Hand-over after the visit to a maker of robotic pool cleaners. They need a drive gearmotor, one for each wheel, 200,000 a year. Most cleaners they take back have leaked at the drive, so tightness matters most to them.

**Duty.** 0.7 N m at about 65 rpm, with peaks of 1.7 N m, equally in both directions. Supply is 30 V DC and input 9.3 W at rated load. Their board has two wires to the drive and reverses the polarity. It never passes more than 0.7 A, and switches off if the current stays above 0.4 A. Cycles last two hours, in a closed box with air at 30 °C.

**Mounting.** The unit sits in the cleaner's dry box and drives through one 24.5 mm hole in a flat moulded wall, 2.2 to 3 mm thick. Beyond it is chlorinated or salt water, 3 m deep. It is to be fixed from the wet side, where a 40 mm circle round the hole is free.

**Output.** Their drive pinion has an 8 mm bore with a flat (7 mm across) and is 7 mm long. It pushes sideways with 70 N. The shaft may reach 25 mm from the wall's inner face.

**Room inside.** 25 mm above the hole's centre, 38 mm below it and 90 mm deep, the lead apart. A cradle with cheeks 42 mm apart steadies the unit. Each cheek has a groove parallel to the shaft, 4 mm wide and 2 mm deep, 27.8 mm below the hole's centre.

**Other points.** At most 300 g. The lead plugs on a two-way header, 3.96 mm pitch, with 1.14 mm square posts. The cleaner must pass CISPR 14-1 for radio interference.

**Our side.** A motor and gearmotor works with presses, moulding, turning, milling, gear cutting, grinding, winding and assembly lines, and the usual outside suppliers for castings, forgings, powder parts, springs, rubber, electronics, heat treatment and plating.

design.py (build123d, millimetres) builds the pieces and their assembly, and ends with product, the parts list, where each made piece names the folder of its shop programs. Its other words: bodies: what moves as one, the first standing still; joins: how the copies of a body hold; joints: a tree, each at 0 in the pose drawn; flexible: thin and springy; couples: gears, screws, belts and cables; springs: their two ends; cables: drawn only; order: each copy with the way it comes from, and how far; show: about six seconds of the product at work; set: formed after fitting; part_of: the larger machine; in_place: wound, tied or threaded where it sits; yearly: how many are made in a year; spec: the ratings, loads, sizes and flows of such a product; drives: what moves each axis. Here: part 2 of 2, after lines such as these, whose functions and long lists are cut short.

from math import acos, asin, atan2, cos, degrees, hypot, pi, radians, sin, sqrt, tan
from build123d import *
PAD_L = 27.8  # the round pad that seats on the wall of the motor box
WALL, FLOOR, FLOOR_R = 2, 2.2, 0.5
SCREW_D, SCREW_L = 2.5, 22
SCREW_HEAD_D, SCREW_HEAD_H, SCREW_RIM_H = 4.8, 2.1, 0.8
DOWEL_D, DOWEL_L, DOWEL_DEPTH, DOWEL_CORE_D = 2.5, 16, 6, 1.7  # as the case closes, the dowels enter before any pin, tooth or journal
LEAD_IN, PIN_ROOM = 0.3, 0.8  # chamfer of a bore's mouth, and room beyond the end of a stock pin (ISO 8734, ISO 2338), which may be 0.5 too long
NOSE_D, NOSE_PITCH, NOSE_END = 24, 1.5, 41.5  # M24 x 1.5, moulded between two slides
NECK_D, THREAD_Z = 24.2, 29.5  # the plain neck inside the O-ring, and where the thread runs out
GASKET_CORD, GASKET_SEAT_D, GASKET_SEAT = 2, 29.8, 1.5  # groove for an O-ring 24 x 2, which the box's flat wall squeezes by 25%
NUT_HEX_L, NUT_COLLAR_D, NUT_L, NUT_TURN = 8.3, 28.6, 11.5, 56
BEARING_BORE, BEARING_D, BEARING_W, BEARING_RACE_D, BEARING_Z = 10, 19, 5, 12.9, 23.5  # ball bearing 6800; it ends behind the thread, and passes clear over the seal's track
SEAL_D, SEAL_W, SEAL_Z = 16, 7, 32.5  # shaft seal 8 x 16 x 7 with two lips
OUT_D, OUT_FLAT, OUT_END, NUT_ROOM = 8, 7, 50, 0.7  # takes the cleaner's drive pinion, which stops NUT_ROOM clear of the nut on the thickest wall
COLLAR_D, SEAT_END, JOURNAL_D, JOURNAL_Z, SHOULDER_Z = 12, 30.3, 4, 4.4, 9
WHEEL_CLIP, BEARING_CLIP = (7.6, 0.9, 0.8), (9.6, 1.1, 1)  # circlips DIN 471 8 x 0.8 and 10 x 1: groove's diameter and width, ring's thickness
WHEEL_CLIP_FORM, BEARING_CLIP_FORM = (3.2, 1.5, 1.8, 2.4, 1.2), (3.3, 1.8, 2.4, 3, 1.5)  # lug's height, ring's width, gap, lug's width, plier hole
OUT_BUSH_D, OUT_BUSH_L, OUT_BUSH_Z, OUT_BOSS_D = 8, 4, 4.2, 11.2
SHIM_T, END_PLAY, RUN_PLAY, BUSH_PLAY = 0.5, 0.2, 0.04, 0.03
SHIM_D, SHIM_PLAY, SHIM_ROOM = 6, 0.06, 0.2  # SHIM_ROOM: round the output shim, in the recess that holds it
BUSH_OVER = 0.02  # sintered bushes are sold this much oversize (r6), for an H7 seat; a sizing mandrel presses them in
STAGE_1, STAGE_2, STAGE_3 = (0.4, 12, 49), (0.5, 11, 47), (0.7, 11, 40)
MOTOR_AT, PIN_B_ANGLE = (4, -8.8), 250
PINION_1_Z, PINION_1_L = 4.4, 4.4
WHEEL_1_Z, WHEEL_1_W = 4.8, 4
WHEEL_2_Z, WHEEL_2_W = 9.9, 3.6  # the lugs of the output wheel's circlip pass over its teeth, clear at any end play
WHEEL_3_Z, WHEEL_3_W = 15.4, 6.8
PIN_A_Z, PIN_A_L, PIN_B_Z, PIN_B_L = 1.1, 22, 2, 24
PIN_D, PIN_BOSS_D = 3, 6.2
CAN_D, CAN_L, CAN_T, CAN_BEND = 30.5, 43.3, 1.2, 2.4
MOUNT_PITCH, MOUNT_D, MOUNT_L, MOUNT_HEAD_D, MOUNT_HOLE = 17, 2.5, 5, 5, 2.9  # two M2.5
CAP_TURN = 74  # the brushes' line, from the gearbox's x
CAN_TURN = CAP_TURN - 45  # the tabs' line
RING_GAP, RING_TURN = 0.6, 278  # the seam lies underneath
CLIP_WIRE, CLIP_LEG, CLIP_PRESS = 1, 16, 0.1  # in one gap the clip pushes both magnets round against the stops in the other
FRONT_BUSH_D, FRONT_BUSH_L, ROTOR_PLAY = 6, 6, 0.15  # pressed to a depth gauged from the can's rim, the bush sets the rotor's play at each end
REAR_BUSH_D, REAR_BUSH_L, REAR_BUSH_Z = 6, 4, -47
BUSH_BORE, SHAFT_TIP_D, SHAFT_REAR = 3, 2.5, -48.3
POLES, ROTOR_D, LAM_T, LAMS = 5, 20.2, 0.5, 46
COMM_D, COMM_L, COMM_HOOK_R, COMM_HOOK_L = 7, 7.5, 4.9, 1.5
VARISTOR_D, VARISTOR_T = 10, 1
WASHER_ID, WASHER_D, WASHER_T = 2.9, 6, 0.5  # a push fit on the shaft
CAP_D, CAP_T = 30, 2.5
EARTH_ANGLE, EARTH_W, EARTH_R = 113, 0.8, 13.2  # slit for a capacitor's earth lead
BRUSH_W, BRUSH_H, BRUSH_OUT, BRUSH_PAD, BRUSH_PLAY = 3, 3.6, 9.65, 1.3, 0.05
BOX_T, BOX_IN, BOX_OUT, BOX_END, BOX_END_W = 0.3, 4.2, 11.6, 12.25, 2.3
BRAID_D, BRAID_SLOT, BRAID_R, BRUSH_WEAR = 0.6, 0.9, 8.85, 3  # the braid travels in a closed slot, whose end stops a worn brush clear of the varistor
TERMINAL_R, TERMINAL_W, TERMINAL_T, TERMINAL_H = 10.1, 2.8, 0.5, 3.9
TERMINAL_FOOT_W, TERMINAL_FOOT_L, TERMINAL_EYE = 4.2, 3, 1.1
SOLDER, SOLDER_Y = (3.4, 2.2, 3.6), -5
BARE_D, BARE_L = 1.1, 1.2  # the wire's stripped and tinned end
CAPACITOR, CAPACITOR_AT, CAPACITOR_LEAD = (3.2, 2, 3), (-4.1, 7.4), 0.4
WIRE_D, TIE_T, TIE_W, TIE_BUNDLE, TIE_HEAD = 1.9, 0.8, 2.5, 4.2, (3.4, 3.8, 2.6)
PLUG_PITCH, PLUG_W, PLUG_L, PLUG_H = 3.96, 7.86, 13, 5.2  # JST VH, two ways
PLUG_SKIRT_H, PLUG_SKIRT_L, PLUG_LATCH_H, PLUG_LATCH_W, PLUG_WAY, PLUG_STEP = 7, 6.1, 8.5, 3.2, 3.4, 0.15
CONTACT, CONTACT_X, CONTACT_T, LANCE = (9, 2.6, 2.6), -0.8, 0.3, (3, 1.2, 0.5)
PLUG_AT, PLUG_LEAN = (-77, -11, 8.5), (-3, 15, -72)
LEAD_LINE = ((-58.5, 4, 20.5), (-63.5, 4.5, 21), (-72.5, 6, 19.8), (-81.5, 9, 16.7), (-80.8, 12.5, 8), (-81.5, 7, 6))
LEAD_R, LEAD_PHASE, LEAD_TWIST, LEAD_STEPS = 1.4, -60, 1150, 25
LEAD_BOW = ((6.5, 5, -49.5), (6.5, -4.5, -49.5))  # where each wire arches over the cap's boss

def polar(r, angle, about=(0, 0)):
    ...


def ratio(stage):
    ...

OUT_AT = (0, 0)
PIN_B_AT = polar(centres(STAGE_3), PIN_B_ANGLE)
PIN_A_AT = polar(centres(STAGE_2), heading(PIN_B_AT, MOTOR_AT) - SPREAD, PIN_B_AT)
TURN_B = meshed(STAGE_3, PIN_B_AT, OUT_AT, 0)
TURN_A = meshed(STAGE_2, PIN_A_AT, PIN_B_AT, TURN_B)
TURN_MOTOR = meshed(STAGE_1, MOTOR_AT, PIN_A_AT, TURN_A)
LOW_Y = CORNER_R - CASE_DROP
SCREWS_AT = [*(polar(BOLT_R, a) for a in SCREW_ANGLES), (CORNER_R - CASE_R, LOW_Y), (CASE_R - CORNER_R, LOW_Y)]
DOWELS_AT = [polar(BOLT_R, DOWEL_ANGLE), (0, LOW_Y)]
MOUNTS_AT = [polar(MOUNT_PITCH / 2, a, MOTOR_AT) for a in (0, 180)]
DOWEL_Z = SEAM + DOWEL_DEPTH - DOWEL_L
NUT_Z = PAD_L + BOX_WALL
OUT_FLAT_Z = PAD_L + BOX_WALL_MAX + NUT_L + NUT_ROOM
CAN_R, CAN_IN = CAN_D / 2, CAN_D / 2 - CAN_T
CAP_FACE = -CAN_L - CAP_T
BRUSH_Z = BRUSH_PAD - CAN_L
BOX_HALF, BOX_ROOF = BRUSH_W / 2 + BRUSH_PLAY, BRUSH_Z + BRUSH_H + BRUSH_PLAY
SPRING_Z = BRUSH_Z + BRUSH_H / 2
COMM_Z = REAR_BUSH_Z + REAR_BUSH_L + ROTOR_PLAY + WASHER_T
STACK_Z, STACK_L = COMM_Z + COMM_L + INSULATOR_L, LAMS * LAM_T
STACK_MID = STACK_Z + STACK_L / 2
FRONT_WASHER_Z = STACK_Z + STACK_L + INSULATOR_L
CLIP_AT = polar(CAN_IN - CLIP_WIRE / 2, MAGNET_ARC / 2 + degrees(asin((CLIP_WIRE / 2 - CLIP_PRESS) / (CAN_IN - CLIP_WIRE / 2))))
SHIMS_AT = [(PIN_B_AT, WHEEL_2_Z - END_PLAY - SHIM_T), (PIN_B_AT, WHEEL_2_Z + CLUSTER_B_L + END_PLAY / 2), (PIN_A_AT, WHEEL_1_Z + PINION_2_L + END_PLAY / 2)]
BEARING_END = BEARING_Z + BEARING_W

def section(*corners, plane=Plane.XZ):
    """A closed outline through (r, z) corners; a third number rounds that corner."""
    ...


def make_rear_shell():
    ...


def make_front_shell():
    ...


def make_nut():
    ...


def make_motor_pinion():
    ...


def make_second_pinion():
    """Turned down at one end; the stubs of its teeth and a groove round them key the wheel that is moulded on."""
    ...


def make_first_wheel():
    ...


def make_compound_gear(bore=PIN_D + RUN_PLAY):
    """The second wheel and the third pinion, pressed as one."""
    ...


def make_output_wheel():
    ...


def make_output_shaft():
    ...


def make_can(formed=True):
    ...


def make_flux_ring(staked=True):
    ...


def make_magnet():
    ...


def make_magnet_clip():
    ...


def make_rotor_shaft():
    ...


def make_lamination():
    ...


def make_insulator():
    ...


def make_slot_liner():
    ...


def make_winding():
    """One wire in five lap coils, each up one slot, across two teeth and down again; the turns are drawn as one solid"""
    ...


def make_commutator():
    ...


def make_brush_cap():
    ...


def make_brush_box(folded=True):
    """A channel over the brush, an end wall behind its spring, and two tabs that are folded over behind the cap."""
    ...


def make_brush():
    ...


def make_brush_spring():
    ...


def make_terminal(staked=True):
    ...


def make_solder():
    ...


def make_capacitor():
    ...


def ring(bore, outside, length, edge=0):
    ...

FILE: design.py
def pan_screw(length, head_d, point):
    """A pan head with a cross recess; point is the length of the tip's cone."""
    r, head = SCREW_D / 2, head_d / 2
    with BuildPart() as screw:
        with BuildSketch(Plane.XZ):
            with BuildLine():
                Polyline((0, SCREW_HEAD_H), (0, -length), (max(r - point, 0.25), -length), (r, point - length), (r, 0), (head, 0), (head, SCREW_RIM_H))
                TangentArc((head, SCREW_RIM_H), (head - 0.7, SCREW_HEAD_H - 0.4), tangent=(0, 1))
                TangentArc((0, SCREW_HEAD_H), (head - 0.7, SCREW_HEAD_H - 0.4), tangent=(1, 0))
            make_face()
        revolve(axis=Axis.Z)
        for plane in (Plane.XZ, Plane.YZ):
            extrude(section((-0.4, 0.6), (0.4, 0.6), (1.6, SCREW_HEAD_H), (-1.6, SCREW_HEAD_H), plane=plane), 0.3, both=True, mode=Mode.SUBTRACT)
        with BuildSketch(Plane.XY.offset(SCREW_HEAD_H)):  # the bevels between the recess's wings
            RegularPolygon(1.4, 4)
        extrude(amount=0.7 - SCREW_HEAD_H, taper=25, mode=Mode.SUBTRACT)
    return screw.part


def bush(bore, outside, length):
    return ring(bore, outside + BUSH_OVER, length, 0.2)


def circlip(sizes, form):
    lug, width, gap, lug_w, hole = form
    inner, across = sizes[0] / 2, (gap + lug_w) / 2
    with BuildPart() as clip:
        with BuildSketch() as flat:
            with Locations((0, 0.2 * width)):
                Circle(inner + 0.8 * width)
            with Locations((-across, -0.6 * inner), (across, -0.6 * inner)):
                Rectangle(lug_w, inner + lug, align=(Align.CENTER, Align.MAX))
            Circle(inner + lug, mode=Mode.INTERSECT)
            Circle(inner, mode=Mode.SUBTRACT)
            Rectangle(gap, inner + 2 * lug, align=(Align.CENTER, Align.MAX), mode=Mode.SUBTRACT)
            fillet(flat.vertices(), 0.15 * width)
            with Locations(*[(x, -sqrt((inner + lug - hole) ** 2 - across**2)) for x in (-across, across)]):
                Circle(hole / 2, mode=Mode.SUBTRACT)  # for the pliers
        extrude(amount=sizes[2])
    return clip.part


def make_shaft_seal():
    """The open side with the garter spring faces +z, the water; grease is packed between the two lips."""
    r, room, w = OUT_D / 2, (SEAL_D - OUT_D) / 2, SEAL_W
    case = [(0.93, 0), (1, 0.1), (1, 0.9), (0.93, 1), (0.76, 1), (0.72, 0.95), (0.72, 0.28)]
    lip = [(0.42, 0.28), (0.35, 0.42), (0.42, 0.56), (0.42, 0.76), (0.5, 0.8), (0.5, 0.88), (0.42, 0.95), (0.32, 0.95), (0, 0.72), (0.29, 0.28)]
    second_lip = [(0.29, 0.19), (0, 0.1), (0, 0.04), (0.31, 0)]
    with BuildPart() as seal:
        revolve(section(*[(r + a * room, b * w) for a, b in case + lip + second_lip]), Axis.Z)
        with Locations((0, 0, 0.66 * w)):
            Torus(r + 0.48 * room, 0.1 * room)
    return seal.part


def make_gasket():
    with BuildPart() as gasket:
        Torus((NOSE_D + GASKET_CORD) / 2, GASKET_CORD / 2)
    return gasket.part


def make_tie():
    """The bundle runs along y; the head hangs at -x, -z."""
    r = TIE_BUNDLE / 2
    with BuildPart() as tie:
        with Locations((-r - TIE_T / 2 + 0.5, 0, -r - TIE_HEAD[2] / 2 + 0.6)):
            Box(*TIE_HEAD)
        fillet(tie.edges(), 0.4)
        Cylinder(r + TIE_T, TIE_W, rotation=(90, 0, 0))
        Cylinder(r, 2 * TIE_W, rotation=(90, 0, 0), mode=Mode.SUBTRACT)
    return tie.part


def make_plug():
    """The origin is the middle of the mating face's top edge; the wires enter from -x, the latch lies underneath."""
    with BuildPart() as plug:
        Box(PLUG_L, PLUG_W - 2 * PLUG_STEP, PLUG_H, align=(Align.MAX, Align.CENTER, Align.MAX))
        with Locations(*[(0, s * (PLUG_W / 2 - 0.35), 0) for s in (-1, 1)]):  # skirts that guide the header's wall
            Box(PLUG_SKIRT_L, 0.7, PLUG_SKIRT_H, align=(Align.MAX, Align.CENTER, Align.MAX))
        extrude(section((-PLUG_L, 0), (-PLUG_L + 1.6, 0), (-PLUG_L + 1.3, 1.1, 0.3), (-PLUG_L + 0.2, 1.1, 0.3)), PLUG_W / 2 - 0.6, both=True)  # finger grip
        low = -PLUG_LATCH_H
        extrude(section((-1.8, low + 0.9), (-3.4, low), (-10.4, low + 0.3), (-10.4, low), (-12, low), (-12, low + 1.4), (-7.6, low + 1.4),
                        (-7.6, -PLUG_H), (-6.6, -PLUG_H), (-6.6, low + 1.3), (-3.4, low + 1.1), (-3.4, low + 1.7), (-2.8, low + 1.7)), PLUG_LATCH_W / 2, both=True)  # rocking latch
        Box(2 * 4.5, PLUG_W - 2.4, 2 * 0.7, mode=Mode.SUBTRACT)  # relief over the contacts' lances
        for s in (-1, 1):
            with Locations((CONTACT_X, s * PLUG_PITCH / 2, -PLUG_WAY)):
                Box(PLUG_L, CONTACT[1] + RUN_PLAY, CONTACT[2] + RUN_PLAY, align=(Align.MAX, Align.CENTER, Align.CENTER), mode=Mode.SUBTRACT)
                Box(LANCE[0] + RUN_PLAY, LANCE[1] + 0.2, PLUG_WAY, align=(Align.MAX, Align.CENTER, Align.MIN), mode=Mode.SUBTRACT)
                Box(2, 1.5, 1.5, mode=Mode.SUBTRACT)  # for a 1.14 square post
    return plug.part


def make_contact():
    with BuildPart() as contact:
        Box(*CONTACT, align=(Align.MAX, Align.CENTER, Align.CENTER))
        Box(CONTACT[0] - CONTACT_T, CONTACT[1] - 2 * CONTACT_T, CONTACT[2] - 2 * CONTACT_T, align=(Align.MAX, Align.CENTER, Align.CENTER), mode=Mode.SUBTRACT)
        Box(CONTACT[0], LANCE[1], CONTACT[2], align=(Align.MAX, Align.CENTER, Align.MAX), mode=Mode.SUBTRACT)  # the folded strip's open seam
        with Locations((-0.5, 0, 0)):
            Box(LANCE[0] - 0.3, LANCE[1] + 0.4, CONTACT[2], align=(Align.MAX, Align.CENTER, Align.MIN), mode=Mode.SUBTRACT)
        top = CONTACT[2] / 2
        extrude(section((-0.5, top), (-LANCE[0], top + LANCE[2]), (-LANCE[0], top + LANCE[2] - CONTACT_T), (-0.5, top - CONTACT_T)), LANCE[1] / 2, both=True)
    return contact.part


FOOT = (-SCREW_RIM_H, LOW_Y - SCREW_HEAD_D / 2)
TILT = degrees(atan2(MOTOR_AT[1] - CAP_D / 2 + 0.1 - FOOT[1], FOOT[0] - CAP_FACE))
GEARBOX = Rot(0, -TILT, 0) * Pos(-FOOT[0], 0, -FOOT[1]) * Plane.YZ.location
MOTOR = GEARBOX * Pos(MOTOR_AT)
CAP = MOTOR * Rot(0, 0, CAP_TURN)
ROTOR = MOTOR * Rot(0, 0, TURN_MOTOR)
CLUSTER_A = GEARBOX * Location(PIN_A_AT, TURN_A)
CLUSTER_B = GEARBOX * Location(PIN_B_AT, TURN_B)
SIDES = [CAP, CAP * Rot(0, 0, 180)]
CLIP = CAP * Pos(0, CLIP_AT[1], STACK_MID - CLIP_LEG / 3) * Rot(90, 0, 0)
TERMINALS = [side * Pos(0, TERMINAL_R + TERMINAL_T / 2, -CAN_L) * Rot(90, 0, 0) for side in SIDES]
SOLDERS = [TERMINALS[0], TERMINALS[1] * Pos(0, 0, TERMINAL_T) * Rot(0, 180, 0)]  # both wires leave upward
PLUG = Location(PLUG_AT, PLUG_LEAN)
TIE = Location(Plane(origin=LEAD_LINE[0], x_dir=(0, -1, 0), z_dir=(0, 0, 1)))

# Bare wires inside the cap as (point, direction) stations: the brush's braid and a capacitor's two leads
FOOT_Y = TERMINAL_R - TERMINAL_T / 2
CAP_WIRES = [
    (BRAID_D, "copper", [((BRAID_R, 0, BRUSH_Z + BRUSH_H), (0, 0, 1)), ((BRAID_R, 2.4, BOX_ROOF + 2.4), (0, 1, 0)),
                         ((5, 6.6, BOX_ROOF + 0.6), (-0.6, 0.6, -0.5)), ((0.8, FOOT_Y, TERMINAL_FOOT_L - CAN_L - 0.8), (-0.7, 0.6, -0.4))]),
    (CAPACITOR_LEAD, "tin", [((CAPACITOR_AT[0] + 1, CAPACITOR_AT[1] + 1, 1.8 - CAN_L), (0.5, 1, 0)), ((-1.4, FOOT_Y, 1.8 - CAN_L), (1, 0.4, 0))]),
    (CAPACITOR_LEAD, "tin", [((CAPACITOR_AT[0], CAPACITOR_AT[1] + 1, 1.5 - CAN_L), (0, 1, 0)), ((*polar(CAN_IN - 1.6, EARTH_ANGLE - 2), 1.3 - CAN_L), (*polar(1, EARTH_ANGLE + 10), -0.4)),
                             ((*polar(CAN_IN - 0.5, EARTH_ANGLE), -CAN_L), (0, 0, -1)), ((*polar(CAN_IN + 0.2, EARTH_ANGLE), CAP_FACE + 0.3), (*polar(1, EARTH_ANGLE), 0)),
                             ((*polar(CAN_R - 0.4, EARTH_ANGLE), -CAN_L), (0, 0, 1))]),
]


def point(place, x=0, y=0, z=0):
    return list((place * Pos(x, y, z)).position)


def way(place, x, y, z):
    return list((Vector(point(place, x, y, z)) - place.position).normalized())


def run(place, *stations):
    """A cable's way through (point, direction) stations in the coordinates of place."""
    return [["case", point(place, *at), way(place, *toward)] for at, toward in stations]


def lead_wire(side):
    """One wire of the twisted pair, from its terminal through the tie to its contact in the plug; side 0 is red."""
    sign, line, up = (1, -1)[side], Spline(*LEAD_LINE), Vector(0, 0, 1)
    spots = [Vector(point(SOLDERS[side], SOLDER[0] / 2 + BARE_L, SOLDER_Y, TERMINAL_T / 2)), Vector(point(CAP, *LEAD_BOW[side]))]
    for k in range(LEAD_STEPS + 1):
        t = k / LEAD_STEPS
        along, turn = line % t, radians(LEAD_PHASE + LEAD_TWIST * t)
        up = (up - along * up.dot(along)).normalized()
        middle, spread = (line @ t, LEAD_R) if k > 1 else (Vector(point(TIE, 0, (0.5 - k) * TIE_W)), TIE_BUNDLE / 4)  # the first two lie in the tie's faces
        spots.append(middle + (up * cos(turn) + along.cross(up) * sin(turn)) * sign * spread)
    spots += [Vector(point(PLUG, x, -sign * PLUG_PITCH / 2, -PLUG_WAY)) for x in (-PLUG_L - 0.5, CONTACT_X - CONTACT[0])]
    legs = [(b - a).normalized() for a, b in zip(spots, spots[1:])]
    return [["case", list(at), list((a + b).normalized())] for at, a, b in zip(spots, [legs[0], *legs], [*legs, legs[-1]])]


def copies(name, count):
    return [f"{name}-{k + 1}" for k in range(count)]


def put(names, toward, travel):
    return {"put": [names] if isinstance(names, str) else names, "from": toward, "travel": travel}


def thread(male, d, pitch, at, z0, z1):
    return {"male": male, "d": d, "pitch": pitch, "from": [*at, z0], "to": [*at, z1]}


def spring(name, place, start, end):
    return {"copy": name, "from": ["case", point(place, *start)], "to": ["case", point(place, *end)]}


def hinge(name, at):
    return {"name": name, "type": "hinge", "on": "case", "moves": name, "at": point(GEARBOX, *at, WHEEL_2_Z), "axis": FORWARD}


FORWARD, BACKWARD = way(GEARBOX, 0, 0, 1), way(GEARBOX, 0, 0, -1)

if __name__ == "__main__":
    case_screw, motor_screw = pan_screw(SCREW_L, SCREW_HEAD_D, 2), pan_screw(MOUNT_L, MOUNT_HEAD_D, 0.3)
    dowel, shim = ring(0, DOWEL_D, DOWEL_L, 0.25), ring(PIN_D + SHIM_PLAY, SHIM_D, SHIM_T)
    magnet, lamination, insulator, washer = make_magnet(), make_lamination(), make_insulator(), ring(WASHER_ID, WASHER_D, WASHER_T)
    slot_liner, brush_box, brush, brush_spring = make_slot_liner(), make_brush_box(), make_brush(), make_brush_spring()
    terminal, solder, capacitor, contact = make_terminal(), make_solder(), make_capacitor(), make_contact()
    assembly = Compound(children=[
        GEARBOX * make_rear_shell(),  # Rear shell-1
        GEARBOX * make_front_shell(),  # Front shell-1
        *[GEARBOX * Pos(at) * Rot(180, 0, 20) * case_screw for at in SCREWS_AT],  # Case screw
        *[GEARBOX * Pos(*at, DOWEL_Z) * dowel for at in DOWELS_AT],  # Case dowel
        GEARBOX * Pos(0, 0, NUT_Z) * Rot(0, 0, NUT_TURN) * make_nut(),  # Nut-1
        GEARBOX * Pos(0, 0, PAD_L - GASKET_SEAT + GASKET_CORD / 2) * make_gasket(),  # Gasket-1
        GEARBOX * Pos(0, 0, SEAL_Z) * make_shaft_seal(),  # Shaft seal-1
        GEARBOX * Pos(0, 0, BEARING_Z) * ring(BEARING_RACE_D + 0.1, BEARING_D, BEARING_W, LEAD_IN),  # Bearing outer ring-1
        GEARBOX * Pos(0, 0, BEARING_Z) * ring(BEARING_BORE, BEARING_RACE_D, BEARING_W, 0.2),  # Bearing inner ring-1
        GEARBOX * Pos(0, 0, OUT_BUSH_Z) * bush(JOURNAL_D, OUT_BUSH_D, OUT_BUSH_L),  # Output bush-1
        GEARBOX * Pos(0, 0, OUT_BUSH_Z + OUT_BUSH_L) * ring(JOURNAL_D + SHIM_PLAY, OUT_BUSH_D, SHIM_T),  # Output shim-1
        GEARBOX * make_output_shaft(),  # Output shaft-1
        GEARBOX * Pos(0, 0, WHEEL_3_Z) * make_output_wheel(),  # Output wheel-1
        GEARBOX * Pos(0, 0, WHEEL_3_Z - WHEEL_CLIP[2]) * Rot(0, 0, 90) * circlip(WHEEL_CLIP, WHEEL_CLIP_FORM),  # Circlip-1
        GEARBOX * Pos(0, 0, BEARING_END) * Rot(0, 0, 90) * circlip(BEARING_CLIP, BEARING_CLIP_FORM),  # Bearing circlip-1
        GEARBOX * Pos(*PIN_A_AT, PIN_A_Z) * ring(0, PIN_D, PIN_A_L, LEAD_IN),  # First pin-1
        GEARBOX * Pos(*PIN_B_AT, PIN_B_Z) * ring(0, PIN_D, PIN_B_L, LEAD_IN),  # Second pin-1
        *[GEARBOX * Pos(*at, z) * shim for at, z in SHIMS_AT],  # Pin shim
        CLUSTER_A * Pos(0, 0, WHEEL_1_Z) * make_first_wheel(),  # First wheel-1
        CLUSTER_A * Pos(0, 0, WHEEL_1_Z) * make_second_pinion(),  # Second pinion-1
        CLUSTER_B * Pos(0, 0, WHEEL_2_Z) * make_compound_gear(),  # Compound gear-1
        *[GEARBOX * Pos(*at, FLOOR) * motor_screw for at in MOUNTS_AT],  # Motor screw
        MOTOR * Rot(0, 0, CAN_TURN) * make_can(),  # Can-1
        MOTOR * Rot(0, 0, RING_TURN) * make_flux_ring(),  # Flux ring-1
        MOTOR * Pos(0, 0, FRONT_WASHER_Z + WASHER_T + ROTOR_PLAY) * bush(BUSH_BORE, FRONT_BUSH_D, FRONT_BUSH_L),  # Front bush-1
        *[side * Pos(0, 0, STACK_MID) * magnet for side in SIDES],  # Magnet
        CLIP * make_magnet_clip(),  # Magnet clip-1
        ROTOR * make_rotor_shaft(),  # Rotor shaft-1
        *[ROTOR * Pos(0, 0, STACK_Z + k * LAM_T) * lamination for k in range(LAMS)],  # Lamination
        *[ROTOR * place * insulator for place in (Pos(0, 0, STACK_Z + STACK_L), Pos(0, 0, STACK_Z) * Rot(180, 0, 0))],  # Insulator
        *[ROTOR * Pos(0, 0, STACK_MID) * place * slot_liner for place in PolarLocations(0, POLES, 180 / POLES)],  # Slot liner
        ROTOR * Pos(0, 0, STACK_MID) * make_winding(),  # Winding-1
        ROTOR * Pos(0, 0, COMM_Z) * make_commutator(),  # Commutator-1
        ROTOR * Pos(0, 0, COMM_Z + COMM_L - COMM_HOOK_L - VARISTOR_T) * ring(COMM_D + 0.2, VARISTOR_D, VARISTOR_T),  # Varistor-1
        *[ROTOR * Pos(0, 0, z) * washer for z in (FRONT_WASHER_Z, COMM_Z - WASHER_T)],  # Thrust washer
        ROTOR * Pos(0, 0, PINION_1_Z) * make_motor_pinion(),  # Motor pinion-1
        CAP * make_brush_cap(),  # Brush cap-1
        CAP * Pos(0, 0, REAR_BUSH_Z) * bush(BUSH_BORE, REAR_BUSH_D, REAR_BUSH_L),  # Rear bush-1
        *[side * brush_box for side in SIDES],  # Brush box
        *[side * brush for side in SIDES],  # Brush
        *[side * Pos(BRUSH_OUT, 0, SPRING_Z) * Rot(0, 90, 0) * brush_spring for side in SIDES],  # Brush spring
        *[place * terminal for place in TERMINALS],  # Terminal
        *[place * solder for place in SOLDERS],  # Solder
        *[side * Pos(*CAPACITOR_AT, -CAN_L) * capacitor for side in SIDES],  # Capacitor
        TIE * make_tie(),  # Cable tie-1
        PLUG * make_plug(),  # Plug-1
        *[PLUG * Pos(CONTACT_X, s * PLUG_PITCH / 2, -PLUG_WAY) * contact for s in (-1, 1)],  # Plug contact
    ])

GREY, BLACK = "#70777e plastic", "#262626 plastic"
LAMINATIONS, LINERS = copies("Lamination", LAMS), copies("Slot liner", POLES)
RATIO = ratio(STAGE_1) * ratio(STAGE_2) * ratio(STAGE_3)  # 63.4
EFFICIENCY, TORQUE_CONSTANT, RATED_RPM = 0.73, 0.055, 4100  # N m per ampere; the armature has 11.6 ohms, and loses 1.1 W in its copper at the rated current
IDLE_A, RATED_A, PEAK_A = 0.04, 0.31, 0.7
RATED, PEAK = (round((amps - IDLE_A) * TORQUE_CONSTANT * RATIO * EFFICIENCY, 1) for amps in (RATED_A, PEAK_A))

product = {
    "name": "Pool cleaner traction gearmotor, 30 V",
    "yearly": 200000,
    "part_of": "robotic pool cleaner",
    "pieces": {
        "Rear shell": {"folder": "rear_shell", "material": "PBT-GF30", "finish": GREY},
        "Front shell": {"folder": "front_shell", "material": "PBT-GF30", "finish": GREY, "threads": [thread(True, NOSE_D, NOSE_PITCH, OUT_AT, THREAD_Z, NOSE_END)]},
        "Nut": {"folder": "nut", "material": "PBT-GF30", "finish": BLACK, "threads": [thread(False, NOSE_D, NOSE_PITCH, OUT_AT, 0, NUT_L)]},  # tightened to 4 N m
        "Output shaft": {"folder": "output_shaft", "material": "stainless steel 316", "finish": "stainless steel"},
        "Output wheel": {"folder": "output_wheel", "material": "sintered steel", "finish": "dark steel"},
        "Compound gear": {"folder": "compound_gear", "material": "sintered steel", "finish": "dark steel"},
        "Second pinion": {"folder": "second_pinion", "material": "case-hardening steel 16MnCr5", "finish": "blackened steel"},
        "First wheel": {"folder": "first_wheel", "material": "acetal (POM)", "finish": "white plastic"},
        "Motor pinion": {"folder": "motor_pinion", "material": "brass C360", "finish": "brass"},
        "Can": {"folder": "can", "material": "steel DC01", "finish": "bright zinc steel", "set": True},
        "Flux ring": {"folder": "flux_ring", "material": "galvanised steel DX51D", "finish": "zinc steel", "set": True},
        "Magnet clip": {"folder": "magnet_clip", "material": "spring steel", "finish": "steel", "flexible": True},
        "Rotor shaft": {"folder": "rotor_shaft", "material": "stainless steel 420", "finish": "stainless steel"},
        "Lamination": {"folder": "lamination", "material": "electrical steel M400-50A", "finish": "varnished steel"},
        "Insulator": {"folder": "insulator", "material": "PA6-GF30", "finish": "white plastic"},
        "Brush cap": {"folder": "brush_cap", "material": "PA6-GF30 V0", "finish": BLACK},
        "Brush box": {"folder": "brush_box", "material": "brass C260", "finish": "brass", "set": True},
        "Brush spring": {"folder": "brush_spring", "material": "stainless steel 304", "finish": "stainless steel"},
        "Terminal": {"folder": "terminal", "material": "brass C260", "finish": "tin", "set": True},
        "Case screw": {"bought": f"TAPPING {SCREW_D}x{SCREW_L}", "material": "stainless steel", "finish": "stainless steel"},
        "Motor screw": {"bought": f"ISO7045 M{MOUNT_D}x{MOUNT_L}"},
        "Case dowel": {"bought": f"ISO2338 {DOWEL_D}x{DOWEL_L}"},
        "First pin": {"bought": "hardened dowel pin 3 m6 x 22, steel, ISO 8734", "material": "hardened steel, 60 HRC", "finish": "ground steel", "grams": 1.22},
        "Second pin": {"bought": "hardened dowel pin 3 m6 x 24, steel, ISO 8734", "material": "hardened steel, 60 HRC", "finish": "ground steel", "grams": 1.33},
        "Pin shim": {"bought": "shim ring 3 x 6 x 0.5, steel, DIN 988", "material": "steel strip, cold rolled", "finish": "steel", "grams": 0.08},
        "Output shim": {"bought": "shim ring 4 x 8 x 0.5, steel, DIN 988", "material": "steel strip, cold rolled", "finish": "steel", "grams": 0.15},
        "Circlip": {"bought": "shaft circlip DIN 471 8 x 0.8, groove 7.6 x 0.9", "material": "spring steel", "finish": "blackened spring steel", "grams": 0.24, "flexible": True},
        "Bearing circlip": {"bought": "shaft circlip DIN 471 10 x 1, groove 9.6 x 1.1", "material": "spring steel", "finish": "blackened spring steel", "grams": 0.45, "flexible": True},
        "Bearing outer ring": {"bought": "BEARING 6800"},
        "Bearing inner ring": {"bought": "BEARING 6800"},
        "Output bush": {"bought": "sintered bronze bush 4 x 8 x 4", "material": "sintered bronze SINT-A50, oil-soaked", "finish": "bronze", "grams": 1},
        "Front bush": {"bought": "sintered bronze bush 3 x 6 x 6", "material": "sintered bronze SINT-A50, oil-soaked", "finish": "bronze", "grams": 0.84},
        "Rear bush": {"bought": "sintered bronze bush 3 x 6 x 4", "material": "sintered bronze SINT-A50, oil-soaked", "finish": "bronze", "grams": 0.56},
        "Thrust washer": {"bought": "motor thrust washer 2.9 x 6 x 0.5, ptfe, push fit on a 3 mm shaft", "material": "PTFE", "finish": "white plastic", "grams": 0.02},
        "Shaft seal": {"bought": "rotary shaft seal 8 x 16 x 7, type AS, fkm, stainless spring", "material": "rubber FKM", "finish": "black rubber", "grams": 2.1},
        "Gasket": {"bought": f"ORING {NOSE_D}x{GASKET_CORD}", "material": "rubber EPDM", "finish": "black rubber"},  # unsqueezed until the box's wall is clamped between pad and nut; the nut is then locked with glue

        "Magnet": {"bought": "ferrite arc magnet 28.1 x 21 x 27, 130 deg, magnetised radially", "material": "ferrite", "finish": "dark grey", "grams": 13},
        "Winding": {"bought": "enamelled copper wire 0.17, five coils of 180 turns, 30 V 0.31 A", "material": "copper", "finish": "copper", "grams": 13.3},
        "Slot liner": {"bought": "slot insulation film, polyester class B, 0.2 thick, from the roll", "material": "PET", "finish": "white plastic", "grams": 0.12},  # the winding line cuts it, folds it and pushes it in
        "Commutator": {"bought": "hook commutator 3 x 7 x 7.5 with locating lug, 5 bars, copper on phenolic", "material": "copper", "finish": "copper", "grams": 1.2},
        "Varistor": {"bought": "ring varistor 10 x 7.2 x 1, 5 poles, 40 V", "material": "ceramic", "finish": "dark grey", "grams": 0.2},
        "Brush": {"bought": "motor carbon brush 3 x 3.6 x 6.5, edges chamfered 0.3, with copper braid, 1.3 A", "material": "carbon graphite", "finish": "black", "grams": 0.15},
        "Capacitor": {"bought": "ceramic capacitor 10 nF 100 V, radial", "material": "ceramic", "finish": "#d9a441 plastic", "grams": 0.08},
        "Solder": {"bought": "solder Sn99Cu", "material": "tin", "finish": "tin", "grams": 0.15},
        "Cable tie": {"bought": "cable tie 2.5 x 100, nylon, 80 N", "material": "pa66", "finish": "natural white nylon", "grams": 0.1, "flexible": True},
        "Plug": {"bought": "plug housing JST VHR-2N, 2 ways, 3.96 pitch, 250 V 10 A", "material": "pa66", "finish": "#e6e6de plastic", "grams": 0.5},
        "Plug contact": {"bought": "crimp contact JST SVH-21T-P1.1, 7 A", "material": "brass", "finish": "tin", "grams": 0.15, "flexible": True},
    },
    "bodies": {
        "case": ["Rear shell-1", "Front shell-1"],
        "output": ["Output shaft-1", "Output wheel-1", "Bearing inner ring-1", "Circlip-1", "Bearing circlip-1"],
        "cluster B": ["Compound gear-1"],
        "cluster A": ["First wheel-1", "Second pinion-1"],
        "rotor": ["Rotor shaft-1", *LAMINATIONS, *copies("Insulator", 2), *LINERS, "Winding-1", "Commutator-1", "Varistor-1", *copies("Thrust washer", 2), "Motor pinion-1"],
    },
    "joins": [
        *[[name, "Rear shell-1", "press"] for name in ("First pin-1", "Second pin-1", "Output bush-1")],
        *[[name, "Front shell-1", "press"] for name in (*copies("Case dowel", 2), "Bearing outer ring-1", "Shaft seal-1")],
        ["Bearing inner ring-1", "Output shaft-1", "press"],
        *[[name, "Output shaft-1", "snap"] for name in ("Circlip-1", "Bearing circlip-1")],
        ["First wheel-1", "Second pinion-1", "overmould"],
        *[[name, "Rotor shaft-1", "press"] for name in (*LAMINATIONS, *copies("Insulator", 2), "Commutator-1", *copies("Thrust washer", 2), "Motor pinion-1")],
        ["Winding-1", "Commutator-1", "weld"],  # fused under the hooks
        ["Varistor-1", "Commutator-1", "solder"],
        ["Front bush-1", "Can-1", "press"],
        *[[name, "Can-1", "glue"] for name in copies("Magnet", 2)],
        *[[name, "Can-1", "glue"] for name in copies("Motor screw", 2)],  # threadlocker
        ["Flux ring-1", "Can-1", "stake"],
        ["Can-1", "Brush cap-1", "stake"],
        ["Rear bush-1", "Brush cap-1", "press"],
        *[[name, "Brush cap-1", "stake"] for name in (*copies("Brush box", 2), *copies("Terminal", 2))],
        *[[name, "Brush cap-1", "glue"] for name in copies("Capacitor", 2)],
        *[[f"Solder-{k}", f"Terminal-{k}", "solder"] for k in (1, 2)],
        *[[name, "Plug-1", "snap"] for name in copies("Plug contact", 2)],
    ],
    "joints": [hinge("output", OUT_AT), hinge("cluster B", PIN_B_AT), hinge("cluster A", PIN_A_AT), hinge("rotor", MOTOR_AT)],
    "couples": [
        {"follows": "cluster B", "drive": "output", "ratio": -ratio(STAGE_3), "between": ["Compound gear-1", "Output wheel-1"]},
        {"follows": "cluster A", "drive": "cluster B", "ratio": -ratio(STAGE_2), "between": ["Second pinion-1", "Compound gear-1"]},
        {"follows": "rotor", "drive": "cluster A", "ratio": -ratio(STAGE_1), "between": ["Motor pinion-1", "First wheel-1"]},
    ],
    "springs": [
        spring("Magnet clip-1", CLIP, (-CLIP_AT[0], CLIP_LEG), (CLIP_AT[0], CLIP_LEG)),
        *[spring(name, side, (BRUSH_OUT, 0, SPRING_Z), (BOX_END, 0, SPRING_Z)) for name, side in zip(copies("Brush spring", 2), SIDES)],
    ],
    "drives": [{"joint": "output", "by": ["Can-1", "Rotor shaft-1"], "rated": RATED, "peak": PEAK, "speed": round(6 * RATED_RPM / RATIO), "brake": False}],
    # Supply: one rail, 30 V DC of either polarity from an H-bridge on the cleaner's board, 0.31 A rated, 2.4 A stalled.
    # The unit has no fuse: that board holds the current to 0.7 A, and switches off when it stays over 0.4 A.
    # Motor: plug contact 1 - red wire (20 AWG) - terminal 1 - braid - brush 1 - commutator - winding - brush 2 - braid - terminal 2 - black wire - plug contact 2.
    # The unit has no brake, encoder, sensor or switch; the cleaner's board stops it.
    # A capacitor runs from each terminal to the can. Its leads and the braid are soldered on, by joints that are left undrawn
    "cables": [
        {"d": WIRE_D, "finish": "#e8203f plastic", "through": lead_wire(0)},
        {"d": WIRE_D, "finish": "black plastic", "through": lead_wire(1)},
        *[{"d": d, "finish": finish, "through": run(side, *stations)} for d, finish, stations in CAP_WIRES for side in SIDES],
    ],
    "order": [
        {"group": "stack", "steps": [{"put": LAMINATIONS[:1]}, *[put(name, FORWARD, 2) for name in LAMINATIONS[1:]]]},  # in the stamping die
        {"group": "armature", "steps": [
            {"put": ["Rotor shaft-1"]},
            put("@stack", FORWARD, 45), put("Insulator-1", FORWARD, 25), put("Insulator-2", BACKWARD, 25), put(LINERS, FORWARD, 45), put("Commutator-1", BACKWARD, 20),
            {"put": ["Winding-1"], "in_place": "wound"},
            put("Varistor-1", BACKWARD, 20), put("Thrust washer-1", FORWARD, 20), put("Thrust washer-2", BACKWARD, 12)]},
        *[{"group": f"brush holder {k}", "steps": [{"put": [f"Brush box-{k}"]}, put(f"Brush-{k}", BACKWARD, 10), put(f"Brush spring-{k}", BACKWARD, 10)]} for k in (1, 2)],
        {"group": "brush gear", "steps": [
            {"put": ["Brush cap-1"]},
            put("Rear bush-1", FORWARD, 15), put(copies("Terminal", 2), FORWARD, 15), put(copies("Capacitor", 2), FORWARD, 15), put("@brush holder 1", FORWARD, 15), put("@brush holder 2", FORWARD, 15)]},
        {"group": "motor", "steps": [
            {"put": ["Can-1"]},
            put("Front bush-1", BACKWARD, 55), put(copies("Magnet", 2), BACKWARD, 50), put("Magnet clip-1", BACKWARD, 45), put("Flux ring-1", FORWARD, 50),
            put("@armature", BACKWARD, 65), put("@brush gear", BACKWARD, 20), put("Motor pinion-1", FORWARD, 12)]},  # a fork holds the brushes back until they ride on the commutator
        {"group": "cluster A", "steps": [{"put": ["Second pinion-1"]}, put("First wheel-1", BACKWARD, 10)]},  # in the mould
        {"group": "shaft", "steps": [{"put": ["Output shaft-1"]}, put(["Bearing outer ring-1", "Bearing inner ring-1"], FORWARD, 30), put("Bearing circlip-1", FORWARD, 25)]},
        {"group": "front half", "steps": [
            {"put": ["Front shell-1"]},
            put(copies("Case dowel", 2), BACKWARD, 20), put("@shaft", BACKWARD, 50),  # pressed by the outer ring
            put("Output wheel-1", BACKWARD, 25), put("Circlip-1", BACKWARD, 18),  # with the shaft's end on an anvil
            put("Shaft seal-1", FORWARD, 28)]},  # a sleeve takes the greased lips over the flat
        {"put": ["Rear shell-1"]},
        put(["Output bush-1", "First pin-1", "Second pin-1"], FORWARD, 25),  # the second pin's punch stops on the seam
        put("@motor", BACKWARD, 20),
        put(copies("Motor screw", 2), FORWARD, 30),
        put("@cluster A", FORWARD, 28),  # pins and teeth get 2 g of grease, which is left undrawn
        put(["Pin shim-1", "Output shim-1"], FORWARD, 25),
        put("Compound gear-1", FORWARD, 25),
        put(["Pin shim-2", "Pin shim-3"], FORWARD, 15),
        put("@front half", FORWARD, 30),
        put(copies("Case screw", 4), BACKWARD, 30),
        put("Gasket-1", FORWARD, 30),
        put("Nut-1", FORWARD, 28),
        {"group": "plug", "steps": [{"put": ["Plug-1"]}, put(copies("Plug contact", 2), way(PLUG, -1, 0, 0), 16)]},
        put("@plug", [0, 0, 1], 30),
        put(copies("Solder", 2), BACKWARD, 10),
        {"put": ["Cable tie-1"], "in_place": "tied"},
    ],
    "show": [{"move": {"output": 720}, "seconds": 3, "steady": True}, {"move": {"output": 0}, "seconds": 3, "steady": True}],
    "spec": {
        "grams": 250,
        "volts": 30,
        "watts": round(30 * RATED_A, 1),
        "mates": [["Front shell-1", f"M{NOSE_D}x{NOSE_PITCH}"]],
        "loads": [{"joint": "output", "newton_metres": RATED}, {"on": "Output shaft-1", "newtons": 70, "way": way(GEARBOX, 0, -1, 0), "at": point(GEARBOX, 0, 0, (OUT_FLAT_Z + OUT_END) / 2)}],
    },
}
